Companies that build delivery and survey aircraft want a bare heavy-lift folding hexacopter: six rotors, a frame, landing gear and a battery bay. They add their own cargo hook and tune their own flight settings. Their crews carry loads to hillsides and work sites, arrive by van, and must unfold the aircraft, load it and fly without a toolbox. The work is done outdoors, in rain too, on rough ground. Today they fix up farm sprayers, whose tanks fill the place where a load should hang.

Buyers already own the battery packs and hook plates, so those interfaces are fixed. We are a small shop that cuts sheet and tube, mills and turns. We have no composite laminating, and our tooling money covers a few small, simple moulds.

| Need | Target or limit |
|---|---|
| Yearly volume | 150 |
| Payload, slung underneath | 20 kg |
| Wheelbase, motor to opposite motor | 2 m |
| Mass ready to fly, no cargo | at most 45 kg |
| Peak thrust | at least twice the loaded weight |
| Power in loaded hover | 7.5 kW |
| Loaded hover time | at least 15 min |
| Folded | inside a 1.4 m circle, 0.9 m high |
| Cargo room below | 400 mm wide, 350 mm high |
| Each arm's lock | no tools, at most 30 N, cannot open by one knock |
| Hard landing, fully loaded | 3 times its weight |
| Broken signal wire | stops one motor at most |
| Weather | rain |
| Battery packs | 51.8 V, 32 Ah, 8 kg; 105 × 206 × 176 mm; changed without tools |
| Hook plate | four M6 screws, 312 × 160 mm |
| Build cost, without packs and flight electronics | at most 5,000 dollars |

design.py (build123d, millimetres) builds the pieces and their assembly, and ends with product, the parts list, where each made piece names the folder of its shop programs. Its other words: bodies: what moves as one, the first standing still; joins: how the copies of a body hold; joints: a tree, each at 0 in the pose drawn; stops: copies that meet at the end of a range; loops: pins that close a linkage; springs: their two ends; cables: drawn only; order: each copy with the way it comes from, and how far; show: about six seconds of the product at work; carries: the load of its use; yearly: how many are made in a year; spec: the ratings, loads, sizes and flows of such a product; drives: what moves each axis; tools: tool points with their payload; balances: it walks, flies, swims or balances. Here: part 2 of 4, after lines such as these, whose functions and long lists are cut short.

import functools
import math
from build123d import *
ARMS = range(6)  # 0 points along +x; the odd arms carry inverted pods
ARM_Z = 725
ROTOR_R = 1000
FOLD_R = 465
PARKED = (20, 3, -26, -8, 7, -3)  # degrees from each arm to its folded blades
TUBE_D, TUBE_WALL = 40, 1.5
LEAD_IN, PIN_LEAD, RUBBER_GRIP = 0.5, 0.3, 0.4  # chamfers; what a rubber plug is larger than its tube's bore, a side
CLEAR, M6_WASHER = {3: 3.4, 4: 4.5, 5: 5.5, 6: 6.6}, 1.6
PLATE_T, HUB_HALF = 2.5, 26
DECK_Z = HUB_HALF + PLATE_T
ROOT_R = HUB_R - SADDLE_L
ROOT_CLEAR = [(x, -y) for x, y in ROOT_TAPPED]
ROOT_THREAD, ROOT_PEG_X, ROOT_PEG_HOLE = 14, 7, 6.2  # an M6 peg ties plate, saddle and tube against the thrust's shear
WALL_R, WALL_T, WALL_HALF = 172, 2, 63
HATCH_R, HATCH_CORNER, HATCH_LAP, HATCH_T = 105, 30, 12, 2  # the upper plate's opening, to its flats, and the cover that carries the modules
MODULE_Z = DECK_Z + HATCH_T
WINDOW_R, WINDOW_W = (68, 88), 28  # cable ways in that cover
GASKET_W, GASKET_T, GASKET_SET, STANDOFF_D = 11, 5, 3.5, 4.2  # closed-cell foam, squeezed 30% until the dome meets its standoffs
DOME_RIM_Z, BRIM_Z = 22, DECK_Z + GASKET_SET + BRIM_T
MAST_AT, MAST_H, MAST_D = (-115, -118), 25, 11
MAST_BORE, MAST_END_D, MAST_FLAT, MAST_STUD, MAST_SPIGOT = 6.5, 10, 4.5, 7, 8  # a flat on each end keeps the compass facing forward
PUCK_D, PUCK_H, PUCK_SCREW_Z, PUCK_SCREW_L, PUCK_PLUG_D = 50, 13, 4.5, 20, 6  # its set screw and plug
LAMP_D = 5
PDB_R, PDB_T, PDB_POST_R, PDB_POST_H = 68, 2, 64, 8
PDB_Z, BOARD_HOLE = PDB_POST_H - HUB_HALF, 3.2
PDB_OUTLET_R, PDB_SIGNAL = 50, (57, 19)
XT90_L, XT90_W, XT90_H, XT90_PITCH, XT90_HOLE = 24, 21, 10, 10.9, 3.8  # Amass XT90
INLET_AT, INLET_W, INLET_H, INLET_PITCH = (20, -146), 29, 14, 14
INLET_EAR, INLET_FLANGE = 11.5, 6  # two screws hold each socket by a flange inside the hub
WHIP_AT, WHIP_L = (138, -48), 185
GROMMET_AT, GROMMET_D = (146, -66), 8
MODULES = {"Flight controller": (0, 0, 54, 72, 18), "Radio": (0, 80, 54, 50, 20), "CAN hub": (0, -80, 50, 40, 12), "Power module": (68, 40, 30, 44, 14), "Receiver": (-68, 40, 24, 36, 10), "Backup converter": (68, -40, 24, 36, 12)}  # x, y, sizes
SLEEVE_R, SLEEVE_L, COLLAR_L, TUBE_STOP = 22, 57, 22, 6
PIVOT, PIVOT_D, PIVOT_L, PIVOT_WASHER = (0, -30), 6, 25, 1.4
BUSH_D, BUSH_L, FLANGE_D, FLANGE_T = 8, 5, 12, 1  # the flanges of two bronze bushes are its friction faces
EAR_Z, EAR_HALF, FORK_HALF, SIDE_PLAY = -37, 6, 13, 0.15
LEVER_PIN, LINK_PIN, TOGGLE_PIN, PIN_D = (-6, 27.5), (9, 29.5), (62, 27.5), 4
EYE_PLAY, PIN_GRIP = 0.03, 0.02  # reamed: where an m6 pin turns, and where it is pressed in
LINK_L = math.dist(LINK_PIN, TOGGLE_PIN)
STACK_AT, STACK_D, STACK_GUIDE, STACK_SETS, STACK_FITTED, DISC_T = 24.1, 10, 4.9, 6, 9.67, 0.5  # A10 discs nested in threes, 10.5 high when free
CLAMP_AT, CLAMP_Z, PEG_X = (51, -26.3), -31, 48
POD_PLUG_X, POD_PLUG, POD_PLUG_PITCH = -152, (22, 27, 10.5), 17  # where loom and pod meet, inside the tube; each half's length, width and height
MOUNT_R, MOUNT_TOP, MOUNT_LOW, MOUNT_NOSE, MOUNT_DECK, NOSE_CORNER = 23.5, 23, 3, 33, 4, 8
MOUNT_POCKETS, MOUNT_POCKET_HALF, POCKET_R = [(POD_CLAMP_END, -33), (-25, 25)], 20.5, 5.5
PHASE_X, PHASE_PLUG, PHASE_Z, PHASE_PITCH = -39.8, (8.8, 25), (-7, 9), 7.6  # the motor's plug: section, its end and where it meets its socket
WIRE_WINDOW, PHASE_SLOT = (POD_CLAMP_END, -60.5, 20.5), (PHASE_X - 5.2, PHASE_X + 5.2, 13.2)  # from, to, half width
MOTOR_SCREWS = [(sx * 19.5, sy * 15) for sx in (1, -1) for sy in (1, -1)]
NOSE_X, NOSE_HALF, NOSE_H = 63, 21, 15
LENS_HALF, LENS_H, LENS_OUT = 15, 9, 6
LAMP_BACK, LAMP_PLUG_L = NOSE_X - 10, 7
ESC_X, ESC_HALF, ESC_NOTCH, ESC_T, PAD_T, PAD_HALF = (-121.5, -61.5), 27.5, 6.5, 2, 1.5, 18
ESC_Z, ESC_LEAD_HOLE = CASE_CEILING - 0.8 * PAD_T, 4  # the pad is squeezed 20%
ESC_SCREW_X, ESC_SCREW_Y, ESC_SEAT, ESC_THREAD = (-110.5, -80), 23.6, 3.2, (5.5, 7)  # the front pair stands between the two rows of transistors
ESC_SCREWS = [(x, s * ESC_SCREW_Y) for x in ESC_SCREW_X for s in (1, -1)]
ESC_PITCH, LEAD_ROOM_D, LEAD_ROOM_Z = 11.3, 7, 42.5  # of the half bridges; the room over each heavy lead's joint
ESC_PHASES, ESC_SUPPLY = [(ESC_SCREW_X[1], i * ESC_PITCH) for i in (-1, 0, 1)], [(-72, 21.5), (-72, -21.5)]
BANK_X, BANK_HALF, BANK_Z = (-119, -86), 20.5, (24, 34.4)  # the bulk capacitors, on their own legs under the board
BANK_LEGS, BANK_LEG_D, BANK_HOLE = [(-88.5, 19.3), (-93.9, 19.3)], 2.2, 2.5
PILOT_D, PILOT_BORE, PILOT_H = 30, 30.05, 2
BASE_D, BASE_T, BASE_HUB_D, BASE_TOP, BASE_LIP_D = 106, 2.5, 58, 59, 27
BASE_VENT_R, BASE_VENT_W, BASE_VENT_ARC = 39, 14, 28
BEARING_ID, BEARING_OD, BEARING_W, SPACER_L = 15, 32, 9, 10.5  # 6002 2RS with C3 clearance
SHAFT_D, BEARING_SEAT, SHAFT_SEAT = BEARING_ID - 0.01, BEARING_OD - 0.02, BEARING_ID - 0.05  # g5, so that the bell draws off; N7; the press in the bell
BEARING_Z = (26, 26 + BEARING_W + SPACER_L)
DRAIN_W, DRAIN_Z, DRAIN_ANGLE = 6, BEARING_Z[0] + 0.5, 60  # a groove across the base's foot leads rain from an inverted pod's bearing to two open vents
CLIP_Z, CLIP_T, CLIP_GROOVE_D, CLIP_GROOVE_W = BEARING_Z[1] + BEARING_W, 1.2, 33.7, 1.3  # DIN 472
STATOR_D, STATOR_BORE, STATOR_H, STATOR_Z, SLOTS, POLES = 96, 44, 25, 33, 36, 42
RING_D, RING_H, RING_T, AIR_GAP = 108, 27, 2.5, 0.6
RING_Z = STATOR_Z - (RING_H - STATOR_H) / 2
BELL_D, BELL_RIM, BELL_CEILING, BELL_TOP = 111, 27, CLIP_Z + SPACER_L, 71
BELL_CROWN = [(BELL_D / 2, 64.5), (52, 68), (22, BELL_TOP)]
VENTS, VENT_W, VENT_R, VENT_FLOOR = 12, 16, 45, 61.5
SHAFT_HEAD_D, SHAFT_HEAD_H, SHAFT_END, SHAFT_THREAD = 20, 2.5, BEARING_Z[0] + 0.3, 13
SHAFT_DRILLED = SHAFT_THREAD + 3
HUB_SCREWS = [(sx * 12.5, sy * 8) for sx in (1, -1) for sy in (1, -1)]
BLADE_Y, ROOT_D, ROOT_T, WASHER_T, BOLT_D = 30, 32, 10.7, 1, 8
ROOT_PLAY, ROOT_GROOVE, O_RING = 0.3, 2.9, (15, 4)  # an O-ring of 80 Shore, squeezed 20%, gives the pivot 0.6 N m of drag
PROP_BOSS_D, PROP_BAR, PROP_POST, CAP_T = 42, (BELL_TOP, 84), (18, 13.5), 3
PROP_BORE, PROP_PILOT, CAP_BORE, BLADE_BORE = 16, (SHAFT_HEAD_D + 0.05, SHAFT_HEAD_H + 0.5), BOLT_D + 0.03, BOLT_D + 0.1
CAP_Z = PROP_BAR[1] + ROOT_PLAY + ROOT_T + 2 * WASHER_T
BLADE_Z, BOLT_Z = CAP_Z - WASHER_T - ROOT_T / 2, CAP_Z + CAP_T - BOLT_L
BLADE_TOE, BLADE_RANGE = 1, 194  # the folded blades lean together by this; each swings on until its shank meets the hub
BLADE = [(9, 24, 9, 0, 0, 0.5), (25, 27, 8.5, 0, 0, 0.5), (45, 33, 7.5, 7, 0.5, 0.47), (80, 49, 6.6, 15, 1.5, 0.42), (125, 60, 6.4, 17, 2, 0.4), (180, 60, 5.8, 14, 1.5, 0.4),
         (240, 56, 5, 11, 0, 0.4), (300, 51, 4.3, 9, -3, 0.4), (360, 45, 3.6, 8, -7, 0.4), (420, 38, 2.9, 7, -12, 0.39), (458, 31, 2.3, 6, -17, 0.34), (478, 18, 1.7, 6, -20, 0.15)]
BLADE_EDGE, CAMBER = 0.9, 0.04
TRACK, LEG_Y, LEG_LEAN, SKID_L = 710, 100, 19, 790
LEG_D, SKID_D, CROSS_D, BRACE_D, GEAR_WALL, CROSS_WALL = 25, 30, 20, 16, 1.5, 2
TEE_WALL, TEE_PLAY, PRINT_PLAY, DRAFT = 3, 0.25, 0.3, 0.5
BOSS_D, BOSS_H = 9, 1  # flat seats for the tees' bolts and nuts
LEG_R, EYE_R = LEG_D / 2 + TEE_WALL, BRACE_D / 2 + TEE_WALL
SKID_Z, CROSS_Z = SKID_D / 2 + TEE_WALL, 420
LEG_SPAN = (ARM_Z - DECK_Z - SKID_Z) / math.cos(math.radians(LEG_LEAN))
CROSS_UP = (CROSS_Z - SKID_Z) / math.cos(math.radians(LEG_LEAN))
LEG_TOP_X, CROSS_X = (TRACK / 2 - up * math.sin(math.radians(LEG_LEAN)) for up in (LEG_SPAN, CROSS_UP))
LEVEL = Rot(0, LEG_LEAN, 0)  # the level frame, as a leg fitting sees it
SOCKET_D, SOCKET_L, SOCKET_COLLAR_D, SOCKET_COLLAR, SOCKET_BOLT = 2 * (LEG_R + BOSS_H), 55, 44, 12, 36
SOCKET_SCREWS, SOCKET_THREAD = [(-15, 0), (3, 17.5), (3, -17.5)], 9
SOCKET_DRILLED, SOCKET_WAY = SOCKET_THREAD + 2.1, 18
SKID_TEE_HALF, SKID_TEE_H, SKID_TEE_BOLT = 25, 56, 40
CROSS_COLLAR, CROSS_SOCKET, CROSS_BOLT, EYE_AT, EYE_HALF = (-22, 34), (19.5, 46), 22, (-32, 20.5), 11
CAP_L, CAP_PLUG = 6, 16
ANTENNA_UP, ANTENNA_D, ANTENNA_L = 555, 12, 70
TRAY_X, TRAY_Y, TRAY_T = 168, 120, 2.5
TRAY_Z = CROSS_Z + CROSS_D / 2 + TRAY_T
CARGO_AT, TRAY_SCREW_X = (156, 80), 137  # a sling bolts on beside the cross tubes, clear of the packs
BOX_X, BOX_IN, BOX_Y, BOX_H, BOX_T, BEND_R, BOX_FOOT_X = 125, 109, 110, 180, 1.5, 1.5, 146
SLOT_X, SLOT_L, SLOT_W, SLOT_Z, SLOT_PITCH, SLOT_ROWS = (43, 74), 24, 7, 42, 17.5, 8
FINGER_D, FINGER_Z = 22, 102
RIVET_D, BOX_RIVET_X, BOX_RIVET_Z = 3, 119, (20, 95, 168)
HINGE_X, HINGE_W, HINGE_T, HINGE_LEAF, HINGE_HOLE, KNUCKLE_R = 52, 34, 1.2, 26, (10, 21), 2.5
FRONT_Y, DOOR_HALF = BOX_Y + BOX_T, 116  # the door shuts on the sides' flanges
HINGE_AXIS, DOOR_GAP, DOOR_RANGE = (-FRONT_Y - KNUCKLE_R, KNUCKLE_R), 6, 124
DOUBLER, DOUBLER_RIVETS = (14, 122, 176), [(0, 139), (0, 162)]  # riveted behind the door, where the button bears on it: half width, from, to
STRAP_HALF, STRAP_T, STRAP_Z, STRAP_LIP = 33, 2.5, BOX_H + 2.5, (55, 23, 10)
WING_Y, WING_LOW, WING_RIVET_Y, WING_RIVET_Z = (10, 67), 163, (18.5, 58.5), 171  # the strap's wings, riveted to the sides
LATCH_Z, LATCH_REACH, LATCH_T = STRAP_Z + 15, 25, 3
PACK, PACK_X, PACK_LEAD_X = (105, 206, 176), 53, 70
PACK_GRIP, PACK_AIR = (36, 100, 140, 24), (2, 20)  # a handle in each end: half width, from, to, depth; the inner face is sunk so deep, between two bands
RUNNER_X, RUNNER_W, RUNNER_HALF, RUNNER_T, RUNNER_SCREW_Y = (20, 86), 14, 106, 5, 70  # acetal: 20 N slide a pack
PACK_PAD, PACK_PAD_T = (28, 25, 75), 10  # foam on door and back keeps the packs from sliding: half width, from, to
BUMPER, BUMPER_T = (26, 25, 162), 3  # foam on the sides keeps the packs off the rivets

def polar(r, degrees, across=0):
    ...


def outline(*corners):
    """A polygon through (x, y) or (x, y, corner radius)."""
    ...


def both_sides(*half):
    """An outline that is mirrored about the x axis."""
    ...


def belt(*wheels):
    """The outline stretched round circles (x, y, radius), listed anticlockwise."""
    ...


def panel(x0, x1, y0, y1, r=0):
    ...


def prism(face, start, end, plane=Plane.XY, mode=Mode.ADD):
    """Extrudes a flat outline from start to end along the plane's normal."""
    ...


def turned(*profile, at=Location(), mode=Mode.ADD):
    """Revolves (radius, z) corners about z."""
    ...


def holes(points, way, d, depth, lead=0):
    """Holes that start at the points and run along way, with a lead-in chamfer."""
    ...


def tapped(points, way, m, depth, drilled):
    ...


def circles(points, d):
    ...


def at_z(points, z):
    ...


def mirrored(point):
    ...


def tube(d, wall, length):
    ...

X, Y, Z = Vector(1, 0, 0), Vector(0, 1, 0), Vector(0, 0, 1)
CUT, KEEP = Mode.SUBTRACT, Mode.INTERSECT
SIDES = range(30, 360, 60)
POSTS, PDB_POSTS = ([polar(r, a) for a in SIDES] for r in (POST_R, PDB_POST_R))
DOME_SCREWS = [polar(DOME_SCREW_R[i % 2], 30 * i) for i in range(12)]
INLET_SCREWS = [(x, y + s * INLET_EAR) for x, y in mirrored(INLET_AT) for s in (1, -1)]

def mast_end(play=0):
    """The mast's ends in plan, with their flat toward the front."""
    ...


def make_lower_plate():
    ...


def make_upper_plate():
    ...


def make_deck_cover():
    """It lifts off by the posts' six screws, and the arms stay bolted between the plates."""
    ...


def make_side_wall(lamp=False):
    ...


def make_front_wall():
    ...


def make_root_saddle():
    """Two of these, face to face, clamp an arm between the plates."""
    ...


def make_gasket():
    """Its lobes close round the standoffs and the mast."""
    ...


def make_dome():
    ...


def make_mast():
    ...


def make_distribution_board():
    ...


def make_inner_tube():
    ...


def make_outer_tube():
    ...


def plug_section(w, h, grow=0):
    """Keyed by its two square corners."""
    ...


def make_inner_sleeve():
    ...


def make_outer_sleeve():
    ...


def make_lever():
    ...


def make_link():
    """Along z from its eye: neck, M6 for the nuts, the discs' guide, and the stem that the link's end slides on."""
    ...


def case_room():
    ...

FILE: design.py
def make_thermal_pad():
    """It also insulates the bridge from the case."""
    with BuildPart() as part:
        with BuildSketch():
            add(panel(ESC_SCREW_X[0] + 5, ESC_X[1] - 0.5, -PAD_HALF, PAD_HALF, 3))
            circles(ESC_PHASES, LEAD_ROOM_D)
        extrude(amount=PAD_T)
    return part.part


def make_potting():
    """Poured to the case's rim, round the leads; what runs behind the board is left off"""
    face = ESC_Z - ESC_T
    with BuildPart() as part:
        prism(case_room(), MOUNT_TOP, face)
        add(make_capacitor_bank(), mode=CUT)
        holes(at_z(ESC_SCREWS, face), -Z, 5.7, 1.7)
    return part.part


BASE = [(BASE_LIP_D / 2, MOUNT_TOP - PILOT_H), (PILOT_D / 2 - 0.4, MOUNT_TOP - PILOT_H), (PILOT_D / 2, MOUNT_TOP - PILOT_H + 0.4), (PILOT_D / 2, MOUNT_TOP), (BASE_D / 2, MOUNT_TOP),
        (BASE_D / 2, MOUNT_TOP + BASE_T), (BASE_HUB_D / 2, MOUNT_TOP + BASE_T, 1), (BASE_HUB_D / 2, STATOR_Z), (STATOR_BORE / 2 - 0.03, STATOR_Z), (STATOR_BORE / 2 - 0.03, BASE_TOP - LEAD_IN),
        (STATOR_BORE / 2 - 0.03 - LEAD_IN, BASE_TOP), (BEARING_SEAT / 2 + LEAD_IN, BASE_TOP), (BEARING_SEAT / 2, BASE_TOP - LEAD_IN), (BEARING_SEAT / 2, BEARING_Z[0]), (BASE_LIP_D / 2, BEARING_Z[0])]


def base_vents():
    with BuildSketch() as vents:
        with PolarLocations(0, 6):
            SlotArc(Edge.make_three_point_arc(*[polar(BASE_VENT_R, a * BASE_VENT_ARC / 2) for a in (-1, 0, 1)]), BASE_VENT_W)
    return vents.sketch


def make_motor_base():
    with BuildPart() as part:
        turned(*BASE)
        holes([(0, 0, CLIP_Z)], Z, CLIP_GROOVE_D, CLIP_GROOVE_W)
        prism(base_vents(), MOUNT_TOP, MOUNT_TOP + BASE_T, mode=CUT)
        prism(Rot(0, 0, DRAIN_ANGLE) * panel(-BASE_VENT_R, BASE_VENT_R, -DRAIN_W / 2, DRAIN_W / 2), MOUNT_TOP - PILOT_H, DRAIN_Z, mode=CUT)
        holes(at_z(MOTOR_SCREWS, MOUNT_TOP), Z, 4, STATOR_Z - MOUNT_TOP)
    return part.part


BELL_SEAT = RING_D / 2 + 0.03
BELL = [(SHAFT_SEAT / 2, BELL_CEILING), (BELL_SEAT - RING_T, BELL_CEILING), (BELL_SEAT - RING_T, RING_Z + RING_H), (BELL_SEAT, RING_Z + RING_H), (BELL_SEAT, BELL_RIM + LEAD_IN),
        (BELL_SEAT + LEAD_IN, BELL_RIM), (BELL_D / 2, BELL_RIM), *BELL_CROWN, (SHAFT_SEAT / 2 + LEAD_IN, BELL_TOP), (SHAFT_SEAT / 2, BELL_TOP - LEAD_IN)]


def bell_vent():
    return panel(VENT_R, BELL_D / 2 + 8, -VENT_W / 2, VENT_W / 2, 3.5)


def make_bell():
    """With its ring and shaft in, it is balanced to grade G 6.3 with putty under the crown"""
    with BuildPart() as part:
        turned(*BELL)
        with BuildSketch(Plane.XY.offset(VENT_FLOOR)):
            with PolarLocations(0, VENTS):
                add(bell_vent())
        extrude(amount=BELL_TOP - VENT_FLOOR, mode=CUT)
        holes(at_z(HUB_SCREWS, BELL_TOP), -Z, 4, BELL_TOP - BELL_CEILING)
    return part.part


SHAFT = [(0, SHAFT_END), (SHAFT_D / 2 - LEAD_IN, SHAFT_END), (SHAFT_D / 2, SHAFT_END + LEAD_IN), (SHAFT_D / 2, BELL_TOP), (SHAFT_HEAD_D / 2, BELL_TOP),
         (SHAFT_HEAD_D / 2, BELL_TOP + SHAFT_HEAD_H - LEAD_IN), (SHAFT_HEAD_D / 2 - LEAD_IN, BELL_TOP + SHAFT_HEAD_H), (0, BELL_TOP + SHAFT_HEAD_H)]


def make_shaft():
    with BuildPart() as part:
        turned(*SHAFT)
        tapped([(0, 0, SHAFT_END)], Z, 6, SHAFT_THREAD, SHAFT_DRILLED)
    return part.part


SPACER_EDGE, SPACER_D, RIB_PLAY, RIB_SUNK = 0.3, 20, 0.3, 1.5


def spacer(*bore, outside):
    """The corners of a spacer, from those of its bore's lower half."""
    half = [*bore, (outside / 2 - SPACER_EDGE, 0), (outside / 2, SPACER_EDGE)]
    return [*half, *[(r, SPACER_L - z) for r, z in half[::-1]]]


INNER_SPACER = spacer((BEARING_ID / 2 + 0.05, SPACER_EDGE), (BEARING_ID / 2 + 0.05 + SPACER_EDGE, 0), outside=SPACER_D)
OUTER_SPACER = spacer((SPACER_D / 2 + RIB_PLAY, RIB_SUNK + LEAD_IN), (SPACER_D / 2 + RIB_PLAY + LEAD_IN, RIB_SUNK), (14, RIB_SUNK), (14, 0), outside=BEARING_OD - 0.1)


def make_inner_spacer():
    with BuildPart() as part:
        turned(*INNER_SPACER)
    return part.part


def make_outer_spacer():
    """Its rib keeps the inner spacer on the axis until the shaft is in."""
    with BuildPart() as part:
        turned(*OUTER_SPACER)
    return part.part


BLADE_PIVOTS = [(0, BLADE_Y), (0, -BLADE_Y)]


def prop_bar():
    end, middle = ROOT_D / 2 - 1, (0, 0, PROP_BOSS_D / 2)
    return belt((0, BLADE_Y, end), middle, (0, -BLADE_Y, end), middle)


def prop_post():
    return panel(-PROP_POST[0], PROP_POST[0], -PROP_POST[1], PROP_POST[1], 5)


def make_propeller_hub():
    with BuildPart() as part:
        prism(prop_bar(), *PROP_BAR)
        prism(prop_post(), PROP_BAR[1], CAP_Z)
        holes([(0, 0, BELL_TOP)], Z, *PROP_PILOT, LEAD_IN)
        holes([(0, 0, CAP_Z)], -Z, PROP_BORE, CAP_Z - BELL_TOP)
        holes(at_z(HUB_SCREWS, CAP_Z), -Z, CLEAR[4], CAP_Z - BELL_TOP)
        holes(at_z(BLADE_PIVOTS, PROP_BAR[1]), -Z, BOLT_D, PROP_BAR[1] - BOLT_Z, PIN_LEAD)
        holes(at_z(BLADE_PIVOTS, BOLT_Z), -Z, 6, BOLT_Z - PROP_BAR[0])
    return part.part


def make_propeller_cap():
    with BuildPart() as part:
        with BuildSketch():
            add(prop_bar())
            circles(HUB_SCREWS, CLEAR[4])
            circles(BLADE_PIVOTS, CAP_BORE)
        extrude(amount=CAP_T)
    return part.part


def blade_curve(row, out=1):
    """From the trailing edge over the back, round the nose and along the face; with out = 0, the mean line there and back."""
    x, chord, thick, pitch, rise, ahead = row
    foil = min(pitch / 6, 1)  # the shank is oval, the blade an aerofoil
    camber, rear, half = foil * CAMBER * chord, 1 - 0.5 * foil, thick * 0.9 - BLADE_EDGE / 5
    poles = [(1, 0, BLADE_EDGE / 2), (rear, camber * 3, half), (-0.1 - rear / 2, -camber * 1.5, half)]  # share of the chord, mean line, half thickness
    across = lambda s: (ahead - s) * chord * math.cos(math.radians(pitch))
    place = lambda s, z: Vector(x, across(s), rise + across(s) * math.tan(math.radians(pitch)) + z - camber * 0.8)
    return Edge.make_bezier(*[place(s, mean + side * out * t) for side in (1, -1) for s, mean, t in poles[::side]])


def blade_section(row):
    curve = blade_curve(row)
    return Wire([curve, Edge.make_line(curve @ 1, curve @ 0)])


@functools.cache
def blade(groove):
    """It lifts when it turns anticlockwise, seen from above; the O-ring's groove is in the upper (1) or the lower (-1) face"""
    r, half = ROOT_D / 2, ROOT_T / 2
    with BuildPart() as part:
        with BuildSketch(Plane.XZ):
            with BuildLine():
                ThreePointArc((r - 0.6, -half), (r, 0), (r - 0.6, half))
                Polyline((r - 0.6, half), (0, half), (0, -half), (r - 0.6, -half))
            make_face()
        revolve(axis=Axis.Z)
        add(Solid.make_loft([blade_section(row) for row in BLADE]))
        inner, floor = O_RING[0] / 2, groove * (half - ROOT_GROOVE)
        turned((inner - 0.3, groove * half), (inner, floor, 0.5), (inner + 4.7, floor, 0.5), (inner + 5, groove * half), mode=CUT)
        holes([(0, 0, half)], -Z, BLADE_BORE, ROOT_T)
    return part.part


def make_blade_ccw():
    """For the inverted pods."""
    return blade(1)


def make_blade_cw():
    return mirror(blade(-1), Plane.XZ)


# ---- Landing gear
LEG_L = LEG_SPAN - SOCKET_COLLAR - SKID_Z
LEG_HOLES = [up - SKID_Z for up in (SKID_TEE_BOLT, CROSS_UP + CROSS_BOLT, LEG_SPAN - SOCKET_BOLT)]
SKID_HOLES = [SKID_L / 2 + s * LEG_Y for s in (1, -1)]
CROSS_L = 2 * (CROSS_X - CROSS_SOCKET[0])
CROSS_HOLES = [CROSS_L / 2 + s * x for s in (1, -1) for x in (CROSS_X + EYE_AT[0], TRAY_SCREW_X)]
BRACE_L = 2 * (LEG_Y + EYE_HALF)
BRACE_HOLES = [EYE_HALF, BRACE_L - EYE_HALF]
BOLT_HOLE = 4.2


def gear_tube(d, wall, length, bolts, way):
    tube(d, wall, length)
    holes([Z * z - way * d for z in bolts], way, BOLT_HOLE, 2 * d)


def make_leg():
    with BuildPart() as part:
        gear_tube(LEG_D, GEAR_WALL, LEG_L, LEG_HOLES, Y)
    return part.part


def make_skid():
    with BuildPart() as part:
        gear_tube(SKID_D, GEAR_WALL, SKID_L, SKID_HOLES, X)
    return part.part


def make_cross_tube():
    with BuildPart() as part:
        gear_tube(CROSS_D, CROSS_WALL, CROSS_L, CROSS_HOLES, X)
    return part.part


def make_side_brace():
    with BuildPart() as part:
        gear_tube(BRACE_D, GEAR_WALL, BRACE_L, BRACE_HOLES, X)
    return part.part


SOCKET = [(0, 10), (0, -SOCKET_COLLAR), (LEG_D / 2 + 0.1, -SOCKET_COLLAR), (LEG_D / 2 + 0.1, LEAD_IN - SOCKET_L), (LEG_D / 2 + 0.1 + LEAD_IN, -SOCKET_L), (SOCKET_D / 2 - LEAD_IN, -SOCKET_L),
          (SOCKET_D / 2, LEAD_IN - SOCKET_L), (SOCKET_D / 2, -SOCKET_COLLAR - 2, 1), (SOCKET_COLLAR_D / 2, -SOCKET_COLLAR - 2), (SOCKET_COLLAR_D / 2, 10)]


def make_leg_socket():
    with BuildPart() as part:
        turned(*SOCKET)
        split(bisect_by=Plane(LEVEL), keep=Keep.BOTTOM)
        holes([(0, 0, 10)], -Z, SOCKET_WAY, SOCKET_L)
        tapped([(LEVEL * Pos(p)).position for p in SOCKET_SCREWS], -Plane(LEVEL).z_dir, 4, SOCKET_THREAD, SOCKET_DRILLED)
        holes([(0, SOCKET_D, -SOCKET_BOLT)], -Y, BOLT_HOLE, 2 * SOCKET_D)
    return part.part


def core_pin(d, start, end, way, point=0):
    """The bore for a tube of diameter d, drafted from start to its mouth at end, with a lead-in; point runs on past the tube's stop."""
    r = (d + TEE_PLAY) / 2
    wide = r + (end - start) * math.tan(math.radians(DRAFT + 0.05))
    tip = [(0, start - point), (r - 2.3, start - point), (r - 2, start)] if point else [(0, start)]
    return Plane((0, 0, 0), z_dir=way) * Solid.revolve(Plane.XZ * outline(*tip, (r, start), (wide, end - LEAD_IN), (wide + LEAD_IN, end), (0, end)), 360, Axis.Z)


def barrel(d, start, end, way, at=(0, 0, 0)):
    add(Solid.make_cylinder(d / 2, end - start, Plane(Vector(at) + way * start, z_dir=way)))


def bolt_seats(up, way, r):
    """A drafted boss on each side of a barrel of radius r."""
    for s in (1, -1):
        turned((0, r - 2), (BOSS_D / 2 + 0.5, r - 2), (BOSS_D / 2, r + BOSS_H), (0, r + BOSS_H), at=Location(Plane(Z * up, z_dir=way * s)))


def skid_tee_cores():
    return [core_pin(SKID_D, 0, SKID_TEE_HALF, Y), core_pin(SKID_D, 0, SKID_TEE_HALF, -Y), core_pin(LEG_D, SKID_Z, SKID_TEE_H, Z, point=10)]


def make_skid_tee(drilled=True):
    with BuildPart() as part:
        barrel(2 * SKID_Z, -SKID_TEE_HALF, SKID_TEE_HALF, Y)
        barrel(2 * LEG_R, 0, SKID_TEE_H, Z)
        bolt_seats(SKID_TEE_BOLT, Y, LEG_R)
        bolt_seats(0, X, SKID_Z)
        for core in skid_tee_cores():
            add(core, mode=CUT)
        if drilled:
            holes([(0, SKID_D, SKID_TEE_BOLT)], -Y, BOLT_HOLE, 2 * SKID_D)
            holes([(SKID_D, 0, 0)], -X, BOLT_HOLE, 2 * SKID_D)
    return part.part


INWARD, UPWARD, EYE = -Plane(LEVEL).x_dir, Plane(LEVEL).z_dir, (LEVEL * Pos(EYE_AT[0], 0, EYE_AT[1])).position


def make_cross_tee():
    """Its three bores lean against each other, so it is sintered from nylon powder."""
    with BuildPart() as part:
        barrel(2 * LEG_R, *CROSS_COLLAR, Z)
        barrel(CROSS_D + 2 * TEE_WALL - 1, 0, CROSS_SOCKET[1], INWARD)
        barrel(2 * EYE_R, -EYE_HALF, EYE_HALF, Y, EYE)
        prism(outline((0, 0), (0, EYE.Z), (EYE.X, EYE.Z), (EYE.X - 5, 10)), -2, 2, Plane.XZ)  # web
        bolt_seats(CROSS_BOLT, Y, LEG_R)
        for end, way in zip(CROSS_COLLAR, (Z, -Z)):
            holes([Z * end], way, LEG_D + PRINT_PLAY, CROSS_COLLAR[1], LEAD_IN)
        for way in (Y, -Y):
            holes([EYE - way * EYE_HALF], way, BRACE_D + PRINT_PLAY, EYE_HALF + 1, LEAD_IN)
        holes([INWARD * CROSS_SOCKET[1]], -INWARD, CROSS_D + PRINT_PLAY, CROSS_SOCKET[1] - CROSS_SOCKET[0], LEAD_IN)
        holes([(0, 0, 0)], INWARD, CROSS_D - 2 * CROSS_WALL, CROSS_SOCKET[1])
        holes([(0, LEG_D, CROSS_BOLT)], -Y, BOLT_HOLE + PRINT_PLAY, 2 * LEG_D)
        holes([EYE + UPWARD * BRACE_D], -UPWARD, BOLT_HOLE + PRINT_PLAY, 55)
    return part.part


def make_skid_cap():
    plug = SKID_D / 2 - GEAR_WALL + RUBBER_GRIP
    with BuildPart() as part:
        turned((0, CAP_L), (SKID_D / 2 + 0.5, CAP_L, 3), (SKID_D / 2 + 0.5, 0), (plug, 0), (plug, 2 - CAP_PLUG), (plug - 1, -CAP_PLUG), (plug - 3.6, -CAP_PLUG), (plug - 4, 1, 2), (0, 1))
    return part.part


# ---- Tray and box
TRAY_SCREWS = [(sx * TRAY_SCREW_X, sy * LEG_Y) for sx in (1, -1) for sy in (1, -1)]
BOX_SCREWS, FOOT_HOLE_Y = mirrored((TRAY_SCREW_X, 0)), (LEG_Y, 0, -LEG_Y)
CARGO_HOLES = [(sx * CARGO_AT[0], sy * CARGO_AT[1]) for sx in (1, -1) for sy in (1, -1)]
HINGE_RIVET_X = [s * HINGE_X + t * HINGE_HOLE[0] for s in (1, -1) for t in (1, -1)]
TRAY_RIVETS = [(x, HINGE_AXIS[0] + HINGE_HOLE[1]) for x in HINGE_RIVET_X]
DOOR_RIVETS = [(x, HINGE_AXIS[1] + HINGE_HOLE[1]) for x in HINGE_RIVET_X]
BOX_RIVETS = [(s * BOX_RIVET_X, z) for s in (1, -1) for z in BOX_RIVET_Z]
WING_RIVETS = [(y, WING_RIVET_Z) for y in WING_RIVET_Y]
SIDE_RIVETS = [point for rivet in WING_RIVETS for point in mirrored(rivet)]  # one piece serves left and right
RUNNERS = [s * x for s in (1, -1) for x in RUNNER_X]
RUNNER_SCREWS, RUNNER_SINK = [(x, s * RUNNER_SCREW_Y) for x in RUNNERS for s in (1, -1)], 1.2
RIVET_HOLE = RIVET_D + 0.1


def vent_slots():
    with Locations(*[(s * x, SLOT_Z + i * SLOT_PITCH) for s in (1, -1) for x in SLOT_X for i in range(SLOT_ROWS)]):
        SlotOverall(SLOT_L, SLOT_W, mode=CUT)


def make_tray():
    with BuildPart() as part:
        with BuildSketch():
            RectangleRounded(2 * TRAY_X, 2 * TRAY_Y, 8)
            circles(TRAY_SCREWS + BOX_SCREWS + RUNNER_SCREWS, CLEAR[4])
            circles(CARGO_HOLES, CLEAR[6])
            circles(TRAY_RIVETS, RIVET_HOLE)
            with GridLocations(40, 16, 5, 4):
                SlotOverall(30, 8, mode=CUT)
        extrude(amount=TRAY_T)
    return part.part


def bent(*line, t=BOX_T, r=BEND_R):
    """The section of sheet that runs through square corners; line is its face on the left-hand side."""
    p = [Vector(q) for q in line]
    ways = [(b - a).normalized() for a, b in zip(p, p[1:])]
    right = [Vector(w.Y, -w.X) * t for w in ways]
    left_turn = [a.cross(b).Z > 0 for a, b in zip(ways, ways[1:])]
    near = [line[0], *[(*q, r + t * (not left)) for q, left in zip(line[1:], left_turn)], line[-1]]
    far = [(*tuple(q + a + b)[:2], r + t * left) for q, a, b, left in zip(p[1:], right, right[1:], left_turn)]
    return outline(*near, tuple(p[-1] + right[-1])[:2], *far[::-1], tuple(p[0] + right[0])[:2])


BEND_ZONE = BEND_R + BOX_T
RELIEF = BEND_ZONE + 1.5


def make_box_side():
    face = BOX_IN + BOX_T
    with BuildPart() as part:
        prism(bent((BOX_X, BOX_Y - BOX_T), (face, BOX_Y - BOX_T), (face, BOX_T - BOX_Y), (BOX_X, BOX_T - BOX_Y)), RELIEF, BOX_H)
        prism(bent((face, RELIEF + 1), (face, BOX_T), (BOX_FOOT_X, BOX_T)), RELIEF - BOX_Y, BOX_Y - RELIEF, Plane.XZ)
        with BuildSketch(Plane.YZ.offset(BOX_IN)):
            add(panel(-100, 100, 10, BOX_H))
            vent_slots()
            circles(SIDE_RIVETS, RIVET_HOLE)
        prism(panel(-100, 100, 10, BOX_H), BOX_IN, face, Plane.YZ, CUT)
        extrude(amount=BOX_T)
        holes([(TRAY_SCREW_X, y, 0) for y in FOOT_HOLE_Y], Z, CLEAR[4], BOX_T)
        holes([(BOX_RIVET_X, BOX_Y, z) for z in BOX_RIVET_Z], -Y, RIVET_HOLE, 2 * BOX_Y)
    return part.part


def make_box_back():
    with BuildPart() as part:
        with BuildSketch():
            add(panel(-BOX_X, BOX_X, 1, BOX_H, 3))
            vent_slots()
            circles([(0, FINGER_Z)], FINGER_D)
            circles(BOX_RIVETS, RIVET_HOLE)
        extrude(amount=BOX_T)
    return part.part


def make_door():
    with BuildPart() as part:
        with BuildSketch():
            add(panel(-DOOR_HALF, DOOR_HALF, DOOR_GAP, BOX_H, 3))
            vent_slots()
            circles([(0, FINGER_Z)], FINGER_D)
            circles(DOOR_RIVETS + DOUBLER_RIVETS, RIVET_HOLE)
        extrude(amount=BOX_T)
    return part.part


def make_door_doubler():
    half, low, top = DOUBLER
    with BuildPart() as part:
        with BuildSketch():
            add(panel(-half, half, low, top, 4))
            circles(DOUBLER_RIVETS, RIVET_HOLE)
        extrude(amount=BOX_T)
    return part.part


WING_X = BOX_IN + BOX_T + STRAP_T


def strap_lip(along=float):
    """The wide head of the lip; along gives the place of each height."""
    half, top, low = STRAP_LIP
    return panel(-half, half, along(STRAP_Z + low), along(STRAP_Z + top), 3)


def make_pack_strap():
    """Holds the packs down and carries the door's button; their leads slide out beside its lip."""
    lip, top, front = STRAP_Z + STRAP_LIP[1], STRAP_Z + STRAP_T, STRAP_T - FRONT_Y
    with BuildPart() as part:
        prism(bent((front, lip), (front, top), (WING_Y[1], top), t=STRAP_T, r=STRAP_T), -STRAP_HALF, STRAP_HALF, Plane.YZ)
        prism(bent((-WING_X, WING_LOW), (-WING_X, top), (WING_X, top), (WING_X, WING_LOW), t=STRAP_T, r=STRAP_T), -WING_Y[1], -WING_Y[0], Plane.XZ)
        prism(strap_lip(), -front, FRONT_Y, Plane.XZ)
        holes([(0, -FRONT_Y, LATCH_Z)], Y, CLEAR[4], STRAP_T)
        holes([(-WING_X, y, z) for y, z in WING_RIVETS], X, RIVET_HOLE, 2 * WING_X)
    return part.part


def make_turn_button():
    with BuildPart() as part:
        with BuildSketch():
            add(belt((0, 0, 7), (0, -LATCH_REACH, 5)))
            circles([(0, 0)], 4.2)
        extrude(amount=LATCH_T)
    return part.part


RUNNER_SINK_D = 9 + 2 * RUNNER_SINK  # ISO 10642 M4, its head sunk below the face


def make_pack_runner():
    screws = [(0, s * RUNNER_SCREW_Y, RUNNER_T) for s in (1, -1)]
    with BuildPart() as part:
        prism(panel(-RUNNER_W / 2, RUNNER_W / 2, -RUNNER_HALF, RUNNER_HALF, 5), 0, RUNNER_T)
        holes(screws, -Z, CLEAR[4], RUNNER_T, (RUNNER_SINK_D - CLEAR[4]) / 2)
    return part.part


def make_pack_pad():
    half, low, top = PACK_PAD
    with BuildPart() as part:
        prism(panel(-half, half, low, top, 4), 0, PACK_PAD_T)
    return part.part


def make_pack_bumper():
    half, low, top = BUMPER
    with BuildPart() as part:
        prism(panel(-half, half, low, top, 4), 0, BUMPER_T)
    return part.part


# ---- Bought parts
def hex_socket(across, top, depth):
    with BuildSketch(Plane.XY.offset(top)) as key:
        RegularPolygon(across / 2, 6, major_radius=False)
    extrude(key.sketch, amount=-depth, mode=CUT)


def shank(m, length):
    return [(m / 2, 0), (m / 2, 0.12 * m - length), (0.39 * m, -length), (0, -length)]


@functools.cache
def make_button_screw(m, length):
    """ISO 7380."""
    d, k, key = {3: (5.7, 1.65, 2), 4: (7.6, 2.2, 2.5), 6: (10.5, 3.3, 4)}[m]
    with BuildPart() as part:
        turned((0, k), (0.3 * d, k, 0.4 * d), (d / 2, 0.25 * k), (d / 2, 0), *shank(m, length))
        hex_socket(key, k, 0.6 * k)
    return part.part


@functools.cache
def make_cap_screw(m, length):
    """ISO 4762."""
    d, key = {3: (5.5, 2.5), 4: (7, 3)}[m]
    with BuildPart() as part:
        turned((0, m), (0.45 * d, m), (d / 2, 0.9 * m), (d / 2, 0), *shank(m, length))
        hex_socket(key, m, 0.55 * m)
    return part.part

def make_sunk_screw(length):
    """ISO 10642 M4, from the top of its head."""
    with BuildPart() as part:
        turned((0, 0), (4.48, 0), (2, -2.48), *shank(4, length)[1:])
        hex_socket(2.5, 0, 1.5)
    return part.part


def make_set_screw(m, length):
    """ISO 4026."""
    with BuildPart() as part:
        turned((0, 0), *shank(m, length))
        hex_socket(m / 2, 0, 2)
    return part.part


def make_nut(m, across, height, collar=0):
    """ISO 4032 or 4035; with a collar, ISO 10511."""
    with BuildPart() as part:
        with BuildSketch():
            RegularPolygon(across / 2, 6, major_radius=False)
        extrude(amount=height)
        if collar:
            turned((0, height), (0.47 * across, height), (0.4 * across, height + collar), (0, height + collar))
        holes([(0, 0, 0)], Z, m, height + collar)
    return part.part


def make_pin(d, length):
    """ISO 8734."""
    with BuildPart() as part:
        turned((0, 0), (0.4 * d, 0), (d / 2, 0.1 * d), (d / 2, length - 0.1 * d), (0.4 * d, length), (0, length))
    return part.part


def make_rivet(grip):
    head = [(0, 1.8), (1.6, 1.8, 2), (2.65, 0), (RIVET_D / 2, 0)]
    with BuildPart() as part:
        turned(*head, *[(r, -grip - z, *rest) for r, z, *rest in head[::-1]])
    return part.part


def make_blind_rivet(grip):
    """3.2 mm, as set, with the stub of its mandrel."""
    with BuildPart() as part:
        turned((0, 0.4), (1, 0.4), (1, 1.3), (2.4, 1.05, 3), (3.35, 0.45), (3.35, 0), (1.6, 0), (1.6, -grip), (2.3, -grip - 1.3, 1), (1.5, -grip - 4.5, 0.8), (0, -grip - 4.5))
    return part.part


def make_o_ring(bore, cord):
    with BuildPart() as part:
        Torus((bore + cord) / 2, cord / 2)
    return part.part


def make_ring(bore, outside, width, edge=0):
    """A washer, a bush or a bearing's ring."""
    with BuildPart() as part:
        tube(outside, (outside - bore) / 2, width)
        if edge:
            chamfer(part.edges().filter_by(GeomType.CIRCLE), edge)
    return part.part


def make_circlip():
    r = CLIP_GROOVE_D / 2
    with BuildPart() as part:
        with BuildSketch():
            Circle(r)
            circles([(0, -0.6)], 2 * r - 5.2)
            add(panel(-8, 8, -13.5, -11.5) + panel(-6, 6, -15.5, -13))
            add(panel(-3, 3, -r, 0), mode=CUT)
        extrude(amount=CLIP_T)
    return part.part


def make_shoulder_screw(d, length):
    """From its shoulder's end: the 6 to ISO 7379, the 8 with a low head."""
    m, thread, neck, neck_d, head, k, key = {6: (5, 9.5, 2.4, 3.86, 10, 4.5, 3), 8: (6, 9, 1.5, 4.58, 13, 3, 4)}[d]
    top, relief, edge = length + k, length - 2, 0.04 * head
    with BuildPart() as part:
        turned((0, top), (head / 2 - edge, top), (head / 2, top - edge), (head / 2, length), (0.47 * d, length), (0.47 * d, relief), (d / 2, relief), (d / 2, 0.03 * d), (0.47 * d, 0),
               (neck_d / 2, 0), (neck_d / 2, -neck), (m / 2, -neck), *shank(m, thread)[1:])
        hex_socket(key, top, 0.6 * k)
    return part.part


def make_pivot_bush():
    """From the ear's flank inward."""
    bore = (PIVOT_D + EYE_PLAY) / 2
    with BuildPart() as part:
        turned((bore, -FLANGE_T), (FLANGE_D / 2 - PIN_LEAD, -FLANGE_T), (FLANGE_D / 2, PIN_LEAD - FLANGE_T), (FLANGE_D / 2, 0), (BUSH_D / 2 + 0.01, 0), (BUSH_D / 2 + 0.01, BUSH_L - PIN_LEAD),
               (BUSH_D / 2 - PIN_LEAD, BUSH_L), (bore, BUSH_L))
    return part.part


def make_disc_stack():
    """As fitted; the three discs of each nested set are drawn joined at their bores"""
    inner, outer, step, thick = 2.6, STACK_D / 2, STACK_FITTED / STACK_SETS, 3 * DISC_T + 0.02
    with BuildPart() as part:
        for i in range(STACK_SETS):
            low, high = (outer, inner)[::(-1) ** i]
            turned((low, i * step), (low, i * step + thick), (high, (i + 1) * step + 0.02 * (i < STACK_SETS - 1)), (high, (i + 1) * step - thick))
            for n in (1, 2):  # the gaps between a set's discs
                rim, bore = [i * step + n * DISC_T + (step - thick) * up for up in (i % 2, 1 - i % 2)]
                turned((inner + 0.2, bore), (outer + 0.1, rim), (outer + 0.1, rim + 0.04), (inner + 0.2, bore + 0.04), mode=CUT)
    return part.part


def make_standoff(length):
    with BuildPart() as part:
        with BuildSketch():
            RegularPolygon(5.5 / 2, 6, major_radius=False)
        extrude(amount=length)
        for end, way in ((0, Z), (length, -Z)):
            holes([Z * end], way, 3, min(8, length))
    return part.part


YOKE_R, TIP_R, TOOTH_W, END_TURN = 30.5, STATOR_D / 2 - 2, 2.6, 4


def make_stator():
    with BuildPart() as part:
        with BuildSketch():
            Circle(YOKE_R)
            with PolarLocations(0, SLOTS):
                add(both_sides((YOKE_R - 1, TOOTH_W / 2), (TIP_R, TOOTH_W / 2), (STATOR_D / 2 - 0.1, 3.2)))
            Circle(STATOR_BORE / 2, mode=CUT)
        extrude(amount=STATOR_H)
    return part.part


def make_winding():
    with BuildPart() as part:
        turned((YOKE_R, -END_TURN), (TIP_R, -END_TURN), (TIP_R, STATOR_H + END_TURN), (YOKE_R, STATOR_H + END_TURN))
        with BuildSketch():
            with PolarLocations(STATOR_D / 3, SLOTS):
                Rectangle(STATOR_D / 3, TOOTH_W + 0.2)
        extrude(amount=STATOR_H, mode=CUT)
        with BuildSketch(Plane.XY.offset(-END_TURN)):
            with PolarLocations(TIP_R, SLOTS, 180 / SLOTS):
                Rectangle(2 * (TIP_R - YOKE_R) - 5, 0.8)
        extrude(amount=STATOR_H + 2 * END_TURN, mode=CUT)
    return part.part


def make_magnet_ring():
    face = STATOR_D / 2 + AIR_GAP
    with BuildPart() as part:
        tube(RING_D, RING_T, RING_H)
        with BuildSketch(Plane.XY.offset(STATOR_Z - RING_Z)):
            with PolarLocations(0, POLES):
                add(panel(face, RING_D / 2 - 1, -3, 3))
        extrude(amount=STATOR_H)
    return part.part


def make_pod_lamp():
    with BuildPart() as part:
        prism(panel(0.1 - LENS_HALF, LENS_HALF - 0.1, 0.1 - LENS_H, LENS_H - 0.1, 3.2), LAMP_BACK, NOSE_X + 1, Plane.YZ)
        prism(plug_section(7, 4), LAMP_BACK, LAMP_BACK + 4, Plane.YZ, CUT)
        prism(panel(-LENS_HALF - 1, LENS_HALF + 1, -LENS_H - 2, LENS_H + 2, 3), NOSE_X - 5, NOSE_X - 3, Plane.YZ)
        loft([Plane.YZ.offset(NOSE_X + x) * panel(-LENS_HALF - g, LENS_HALF + g, -LENS_H - g, LENS_H + g, 4) for x, g in ((0.05, 2), (LENS_OUT, -2))], ruled=True)
    return part.part


def make_lamp_plug():
    with BuildPart() as part:
        prism(plug_section(7, 4, 1.5), LAMP_BACK - LAMP_PLUG_L, LAMP_BACK, Plane.YZ)
        prism(plug_section(7, 4, 0.02), LAMP_BACK, LAMP_BACK + 4, Plane.YZ)
    return part.part


def make_capacitor_bank():
    with BuildPart() as part:
        prism(panel(*BANK_X, -BANK_HALF, BANK_HALF, 1), *BANK_Z)
        for leg in at_z(BANK_LEGS, 0):
            barrel(BANK_LEG_D, BANK_Z[1], ESC_Z, Z, leg)
    return part.part


def make_pod_connector(plug):
    """The loom's plug or the pod's socket, along z from the face where they meet."""
    length, *section = POD_PLUG
    with BuildPart() as part:
        prism(plug_section(*section), 0, -length if plug else length)
        prism(plug_section(*section, 0.02 * plug - 1.2), 0, 10, mode=Mode.ADD if plug else CUT)
    return part.part


def make_phase_connector(plug):
    """The controller's plug, or the motor's socket, whose flange is bonded over a vent of the base."""
    (w, l), (end, meet), base = PHASE_PLUG, PHASE_Z, MOUNT_TOP + BASE_T
    with BuildPart() as part:
        prism(panel(-w / 2, w / 2, -l / 2, l / 2, w / 2), meet, end if plug else base)
        if not plug:
            prism(panel(-7.5, 9, -9, 9, 2), base, base + 1.5)
        prism(Rot(0, 0, 90) * plug_section(l - 5, w - 2.6, 0.02 * plug), meet, meet + 8, mode=Mode.ADD if plug else CUT)
    return part.part


def make_module(name):
    *_, w, l, h = MODULES[name]
    with BuildPart() as part:
        prism(panel(-w / 2, w / 2, -l / 2, l / 2, 4), 0, h)
        chamfer(part.edges().group_by(Axis.Z)[-1], 1.5)
        for s in (1, -1):  # rows of sockets
            prism(panel(s * w / 2, s * (w / 2 - 1.5), 6 - l / 2, l / 2 - 6), 2.5, h - 3, mode=CUT)
        if name == "Radio":
            turned((6, h), (17, h), (17, h - 6), (6, h - 6), mode=CUT)  # its fan
    return part.part


def make_puck():
    with BuildPart() as part:
        turned((0, PUCK_H), (PUCK_D / 2 - 5, PUCK_H, 8), (PUCK_D / 2, 5, 2), (PUCK_D / 2 - 3, 2), (8, 0), (0, 0))
        prism(mast_end(0.03), 0, MAST_SPIGOT + 0.3, mode=CUT)
        holes([(0, 0, 0)], Z, PUCK_PLUG_D - 1, PUCK_H - 1.5)
        holes([(0, -PUCK_D / 2, PUCK_SCREW_Z)], Y, 3, PUCK_D / 2)
    return part.part


def make_puck_plug():
    """It passes the mast's bore."""
    floor = MAST_SPIGOT + 0.3
    with BuildPart() as part:
        barrel(PUCK_PLUG_D, floor - 14, floor, Z)
        barrel(PUCK_PLUG_D - 0.96, floor, PUCK_H - 1.5, Z)
    return part.part


def make_status_lamp():
    with BuildPart() as part:
        turned((0, 8.6), (LAMP_D / 2, 8.6, 2.4), (LAMP_D / 2, 1), (2.9, 1), (2.9, 0), (0, 0))
        prism(panel(-1.5, 1.5, -0.25, 0.25), -4, 0)
    return part.part


def make_xt90(plug):
    """Lying on the board, mouth toward +x."""
    nose = lambda g: panel(1.5 - XT90_W / 2 - g, XT90_W / 2 - 1.5 + g, 1.2 - g, XT90_H - 1.2 + g, 2)
    with BuildPart() as part:
        shell = outline((-XT90_W / 2, 0), (XT90_W / 2, 0, 3), (XT90_W / 2, XT90_H, 3), (-XT90_W / 2, XT90_H))
        prism(shell, XT90_L * plug, XT90_L + 14 * plug, Plane.YZ)
        prism(nose(0.02 * plug), XT90_L - 10, XT90_L, Plane.YZ, Mode.ADD if plug else CUT)
    return part.part


def make_inlet(plug):
    """Anti-spark socket that is screwed to the lower plate, or its plug; z = 0 is the plate's underside."""
    shape = lambda g: panel(-INLET_W / 2 - g, INLET_W / 2 + g, -INLET_H / 2 - g, INLET_H / 2 + g, 3 + g)
    with BuildPart() as part:
        if plug:
            prism(shape(0), -26, -2)
        else:
            prism(shape(0), -2, 10)
            prism(panel(-INLET_W / 2 - 2, INLET_W / 2 + 2, -INLET_EAR - 4, INLET_EAR + 4, 3), PLATE_T, PLATE_T + INLET_FLANGE)
            holes([(0, s * INLET_EAR, PLATE_T) for s in (1, -1)], Z, 3, INLET_FLANGE)
        prism(shape(0.02 * plug - 1.5), -2, 7, mode=Mode.ADD if plug else CUT)
    return part.part


def make_whip():
    with BuildPart() as part:
        turned((0, 6), (2.5, 6), (2.5, 0), (4, 0), (4, -10), (1.2, -16), (1.2, -WHIP_L), (0, -WHIP_L))
    return part.part


def make_antenna():
    with BuildPart() as part:
        turned((0, 0), (ANTENNA_D / 2, 0, 3), (ANTENNA_D / 2, ANTENNA_L - 12), (3, ANTENNA_L), (0, ANTENNA_L))
    return part.part


def make_cable_tie():
    with BuildPart() as part:
        for grow, mode in ((1, Mode.ADD), (0, CUT)):
            prism(belt((0, 0, LEG_D / 2 + grow), ((LEG_D + ANTENNA_D) / 2, 0, ANTENNA_D / 2 + grow)), 0, 4.8, mode=mode)
    return part.part


def make_grommet():
    r = GROMMET_D / 2
    with BuildPart() as part:
        turned((2.5, -1.5), (r + 1.5, -1.5, 0.6), (r + 1.5, 0), (r, 0), (r, PLATE_T), (r + 1.5, PLATE_T), (r + 1.5, PLATE_T + 1.5, 0.6), (2.5, PLATE_T + 1.5))
    return part.part


def make_window_grommet():
    x0, x1, half = WIRE_WINDOW
    with BuildPart() as part:
        for inset, mode in ((0.03, Mode.ADD), (0.7, CUT)):
            prism(panel(x0 + inset, x1 - inset, inset - half, half - inset, POCKET_R - inset), MOUNT_TOP - MOUNT_DECK, MOUNT_TOP, mode=mode)
    return part.part


def make_deck_grommet():
    with BuildPart() as part:
        with BuildSketch():
            for inset, mode in ((0.03, Mode.ADD), (0.7, CUT)):
                SlotCenterToCenter(WINDOW_R[1] - WINDOW_R[0], WINDOW_W - 2 * inset, mode=mode)
        extrude(amount=HATCH_T)
    return part.part


def make_pack_grommet():
    with BuildPart() as part:
        turned((3.5, 0), (6, 0), (6, 2), (4.5, 8), (3.5, 8))
    return part.part


def make_brace_plug():
    plug = BRACE_D / 2 - GEAR_WALL + 0.02
    with BuildPart() as part:
        turned((0, 2), (BRACE_D / 2, 2, 1), (BRACE_D / 2, 0), (plug, 0), (plug, -6), (plug - 0.6, -7), (plug - 1.5, -7), (plug - 1.5, 0), (0, 0))
    return part.part


def make_hinge_leaf(moving):
    """About the pin, along x: the fixed leaf lies back on the tray, the moving one stands against the door."""
    third, edge = HINGE_W / 6, KNUCKLE_R
    with BuildPart() as part:
        if moving:
            prism(panel(edge - HINGE_T, edge, edge + 0.3, HINGE_LEAF), -HINGE_W / 2, HINGE_W / 2, Plane.YZ)
            prism(panel(edge - HINGE_T, edge, 0, edge + 1), 0.2 - third, third - 0.2, Plane.YZ)
            barrel(2 * edge - 0.2, 0.2 - third, third - 0.2, X)
            holes([(-third, 0, 0)], X, 2.5, HINGE_W)
            holes([(s * HINGE_HOLE[0], 0, HINGE_HOLE[1]) for s in (1, -1)], Y, RIVET_HOLE, 5)
        else:
            prism(panel(edge + 1.2, HINGE_LEAF, -edge, HINGE_T - edge), -HINGE_W / 2, HINGE_W / 2, Plane.YZ)
            for way in (X, -X):
                prism(panel(0, edge + 2, -edge, HINGE_T - edge), way.X * third, way.X * HINGE_W / 2, Plane.YZ)
                barrel(2 * edge - 0.2, third, HINGE_W / 2, way)
            barrel(2.4, -third, third, X)
            holes([(s * HINGE_HOLE[0], HINGE_HOLE[1], 0) for s in (1, -1)], -Z, RIVET_HOLE, 5)
    return part.part


def make_pack():
    (w, l, h), (half, low, top, depth), (sunk, band) = PACK, PACK_GRIP, PACK_AIR
    with BuildPart() as part:
        prism(panel(-w / 2, w / 2, -l / 2, l / 2, 6), 0, h)
        chamfer(part.edges().group_by(Axis.Z)[-1] + part.edges().group_by(Axis.Z)[0], 3)
        prism(panel(-w, sunk - w / 2, -l, l), band, h - band, mode=CUT)
        for s in (1, -1):  # a pocket, and the room for the fingers behind its bar
            prism(panel(-half, half, low, top, 6), s * l / 2, s * (l / 2 - depth), Plane.XZ, CUT)
            prism(panel(-half, half, low, top + 20, 6), s * (l / 2 - 7), s * (l / 2 - depth), Plane.XZ, CUT)
        for y in range(-90, -30, 15):  # grooves in its lid
            prism(panel(-12, 38, y, y + 5, 2), h - 2, h, mode=CUT)
    return part.part


# ---- Where things stand
def facing(at, way):
    return Location(Plane(at, z_dir=way))


def side(point, y=0):
    """A point of a side view, in space."""
    return (point[0], y, point[1])


def side_pin(point, length):
    return facing(side(point, length / 2), -Y)


HUB, BOX = Pos(0, 0, ARM_Z), Pos(0, 0, TRAY_Z)
FLIP, ALONG_X, UPRIGHT = Rot(180, 0, 0), Rot(0, 90, 0), Rot(90, 0, 0)
ARM = [HUB * Rot(0, 0, 60 * k) for k in ARMS]
FOLD = [arm * Pos(FOLD_R, 0, 0) for arm in ARM]
POD = [arm * Pos(ROTOR_R, 0, 0) * Rot(180 * (k % 2), 0, 0) for k, arm in zip(ARMS, ARM)]
ROTOR = [pod * Rot(0, 0, PARKED[k] * (-1) ** k) for k, pod in zip(ARMS, POD)]
BLADES = [[rotor * Pos(0, s * BLADE_Y, BLADE_Z) * Rot(0, 0, 180 + s * BLADE_TOE) * Rot(180 * (k % 2), 0, 0) for s in (1, -1)] for k, rotor in zip(ARMS, ROTOR)]
SKIDS = [Rot(0, 0, turn) * Pos(TRACK / 2, 0, SKID_Z) * Rot(0, -LEG_LEAN, 0) for turn in (0, 180)]
LEGS = [skid * Pos(0, s * LEG_Y, 0) for skid in SKIDS for s in (1, -1)]  # right rear, right front, left front, left rear
FRONT_LEGS = LEGS[1:3]
BRACES = [Pos(s * (CROSS_X + EYE_AT[0]), 0, CROSS_Z + EYE_AT[1]) for s in (1, -1)]
WALLS = [HUB * Rot(0, 0, a) * Location(Plane.YZ.offset(WALL_R)) for a in SIDES]
FRONT_WALL = WALLS.pop(4)
GEAR_BOLTS = [leg * facing((0, 0, up), way) for leg, way in zip(LEGS, (Y, -Y, Y, -Y)) for up in (LEG_SPAN - SOCKET_BOLT, CROSS_UP + CROSS_BOLT, SKID_TEE_BOLT)]
SKID_BOLTS = [leg * facing((0, 0, 0), X) for leg in LEGS]
BRACE_BOLTS = [leg * Pos(0, 0, CROSS_UP) * LEVEL * facing((EYE_AT[0], 0, 0), -Z) for leg in LEGS]
SLEEVE_RIVETS = [facing(s * PEG_X * X + way * SLEEVE_R, way) for s in (-1, 1) for way in (Y, -Y)]
STRUT = Pos(LINK_PIN[0], 0, LINK_PIN[1]) * Rot(0, math.degrees(math.acos((TOGGLE_PIN[1] - LINK_PIN[1]) / LINK_L)), 0)
LATCH = BOX * facing((0, -FRONT_Y, LATCH_Z), -Y)
PACKS = [BOX * Pos(0, 0, RUNNER_T) * Rot(0, 0, turn) for turn in (0, 180)]
PUCK = HUB * Pos(*MAST_AT, DECK_Z + MAST_H)
HINGES = [BOX * Pos(s * HINGE_X, *HINGE_AXIS) for s in (1, -1)]


def on(frames, part, *places):
    """A copy of the part in each frame, at each place."""
    return [frame * place * part for frame in frames for place in places or [Location()]]


def spots(points, z, way=Z):
    return [facing((x, y, z), way) for x, y in points]


if __name__ == "__main__":
    button, cap, lock_nut = make_button_screw, make_cap_screw, make_nut(4, 7, 3.2, 1.8)
    assembly = Compound(children=[
        HUB * Pos(0, 0, -DECK_Z) * make_lower_plate(),  # Lower plate-1
        HUB * Pos(0, 0, HUB_HALF) * make_upper_plate(),  # Upper plate-1
        *on([HUB], make_ring(3, STANDOFF_D, PLATE_T + GASKET_SET), *spots(DOME_SCREWS, HUB_HALF)),  # Dome standoff
        HUB * Pos(0, 0, DECK_Z) * make_deck_cover(),  # Deck cover-1
        *on(ARM, make_deck_grommet(), Pos(sum(WINDOW_R) / 2, 0, DECK_Z)),  # Deck grommet
        *on(WALLS, make_side_wall()),  # Side wall
        FRONT_WALL * make_front_wall(),  # Front wall-1
        FRONT_WALL * Pos(0, 0, -1) * make_status_lamp(),  # Status lamp-1
        *on([HUB], make_standoff(2 * HUB_HALF), *spots(POSTS, -HUB_HALF)),  # Spacer post
        *on([HUB], button(3, 8), *spots(POSTS, -DECK_Z, -Z)),  # Post screw
        *on([HUB], button(3, 10), *spots(POSTS, MODULE_Z)),  # Cover screw
        *on([HUB], make_standoff(PDB_POST_H), *spots(PDB_POSTS, -HUB_HALF)),  # Board post
        HUB * Pos(0, 0, PDB_Z) * make_distribution_board(),  # Distribution board-1
        *on([HUB], button(3, 6), *spots(PDB_POSTS, -DECK_Z, -Z), *spots(PDB_POSTS, PDB_Z + PDB_T)),  # Board screw
        *on(ARM, make_xt90(False), Pos(PDB_OUTLET_R, 0, PDB_Z + PDB_T)),  # Arm socket
        *on(ARM, make_xt90(True), Pos(PDB_OUTLET_R, 0, PDB_Z + PDB_T)),  # Arm plug
        *on([HUB], make_inlet(False), *spots(mirrored(INLET_AT), -DECK_Z)),  # Battery socket
        *on([HUB], make_inlet(True), *spots(mirrored(INLET_AT), -DECK_Z)),  # Battery plug
        *on([HUB], button(3, 8), *spots(INLET_SCREWS, -DECK_Z, -Z)),  # Inlet screw
        *on([HUB], make_whip(), *spots(mirrored(WHIP_AT), -DECK_Z)),  # Whip aerial
        *on([HUB], make_nut(5, 8, 2.5), *spots(mirrored(WHIP_AT), -HUB_HALF)),  # Whip nut
        *on([HUB], make_grommet(), *spots(mirrored(GROMMET_AT), -DECK_Z)),  # Grommet
        HUB * Pos(*MODULES["Flight controller"][:2], MODULE_Z) * make_module("Flight controller"),  # Flight controller-1
        HUB * Pos(*MODULES["Radio"][:2], MODULE_Z) * make_module("Radio"),  # Radio-1
        HUB * Pos(*MODULES["CAN hub"][:2], MODULE_Z) * make_module("CAN hub"),  # CAN hub-1
        HUB * Pos(*MODULES["Power module"][:2], MODULE_Z) * make_module("Power module"),  # Power module-1
        HUB * Pos(*MODULES["Receiver"][:2], MODULE_Z) * make_module("Receiver"),  # Receiver-1
        HUB * Pos(*MODULES["Backup converter"][:2], MODULE_Z) * make_module("Backup converter"),  # Backup converter-1
        HUB * Pos(0, 0, DECK_Z) * make_gasket(),  # Gasket-1
        HUB * make_dome(),  # Dome-1
        *on([HUB], button(3, 6), *spots(DOME_SCREWS, BRIM_Z)),  # Dome screw
        HUB * Pos(*MAST_AT, DECK_Z) * make_mast(),  # Mast-1
        HUB * Pos(*MAST_AT, HUB_HALF) * FLIP * make_nut(MAST_END_D, 12, 2),  # Mast nut-1
        PUCK * make_puck(),  # Satellite receiver-1
        PUCK * make_puck_plug(),  # Receiver plug-1
        PUCK * facing((0, -MAST_FLAT - PUCK_SCREW_L, PUCK_SCREW_Z), -Y) * make_set_screw(3, PUCK_SCREW_L),  # Receiver screw-1
        *on(ARM, make_root_saddle(), Pos(ROOT_R, 0, 0), Pos(ROOT_R, 0, 0) * FLIP),  # Root saddle
        *on(ARM, button(6, 10), *[facing((ROOT_R + ROOT_PEG_X) * X + way * DECK_Z, way) for way in (-Z, Z)]),  # Root peg
        *on(ARM, button(4, 40), *[Pos(ROOT_R, 0, 0) * turn * spot for turn in (Location(), FLIP) for spot in spots(ROOT_CLEAR, -DECK_Z, -Z)]),  # Root bolt
        *on(ARM, make_inner_tube(), Pos(ROOT_R, 0, 0) * ALONG_X),  # Inner tube
        *on(FOLD, make_inner_sleeve()),  # Inner sleeve
        *on(FOLD, make_outer_sleeve()),  # Outer sleeve
        *on(FOLD, make_outer_tube(), Pos(TUBE_STOP, 0, 0) * ALONG_X),  # Outer tube
        *on(FOLD, cap(4, 12), *[facing((s * CLAMP_AT[0], EAR_HALF, CLAMP_AT[1]), Y) for s in (-1, 1)]),  # Sleeve screw
        *on(FOLD, make_blind_rivet(SLEEVE_R - TUBE_D / 2 + TUBE_WALL), *SLEEVE_RIVETS),  # Sleeve rivet
        *on(FOLD, make_pivot_bush(), *[facing(side(PIVOT, way.Y * EAR_HALF), -way) for way in (Y, -Y)]),  # Pivot bush
        *on(FOLD, make_shoulder_screw(PIVOT_D, PIVOT_L), facing(side(PIVOT, FORK_HALF - PIVOT_L), Y)),  # Pivot bolt
        *on(FOLD, make_ring(5.3, 11, PIVOT_WASHER), facing(side(PIVOT, -FORK_HALF), -Y)),  # Pivot spring washer
        *on(FOLD, make_nut(5, 8, 4.7, 1.5), facing(side(PIVOT, -FORK_HALF - PIVOT_WASHER), -Y)),  # Pivot nut
        *on(FOLD, make_lever()),  # Lever
        *on(FOLD, make_link(), STRUT),  # Link
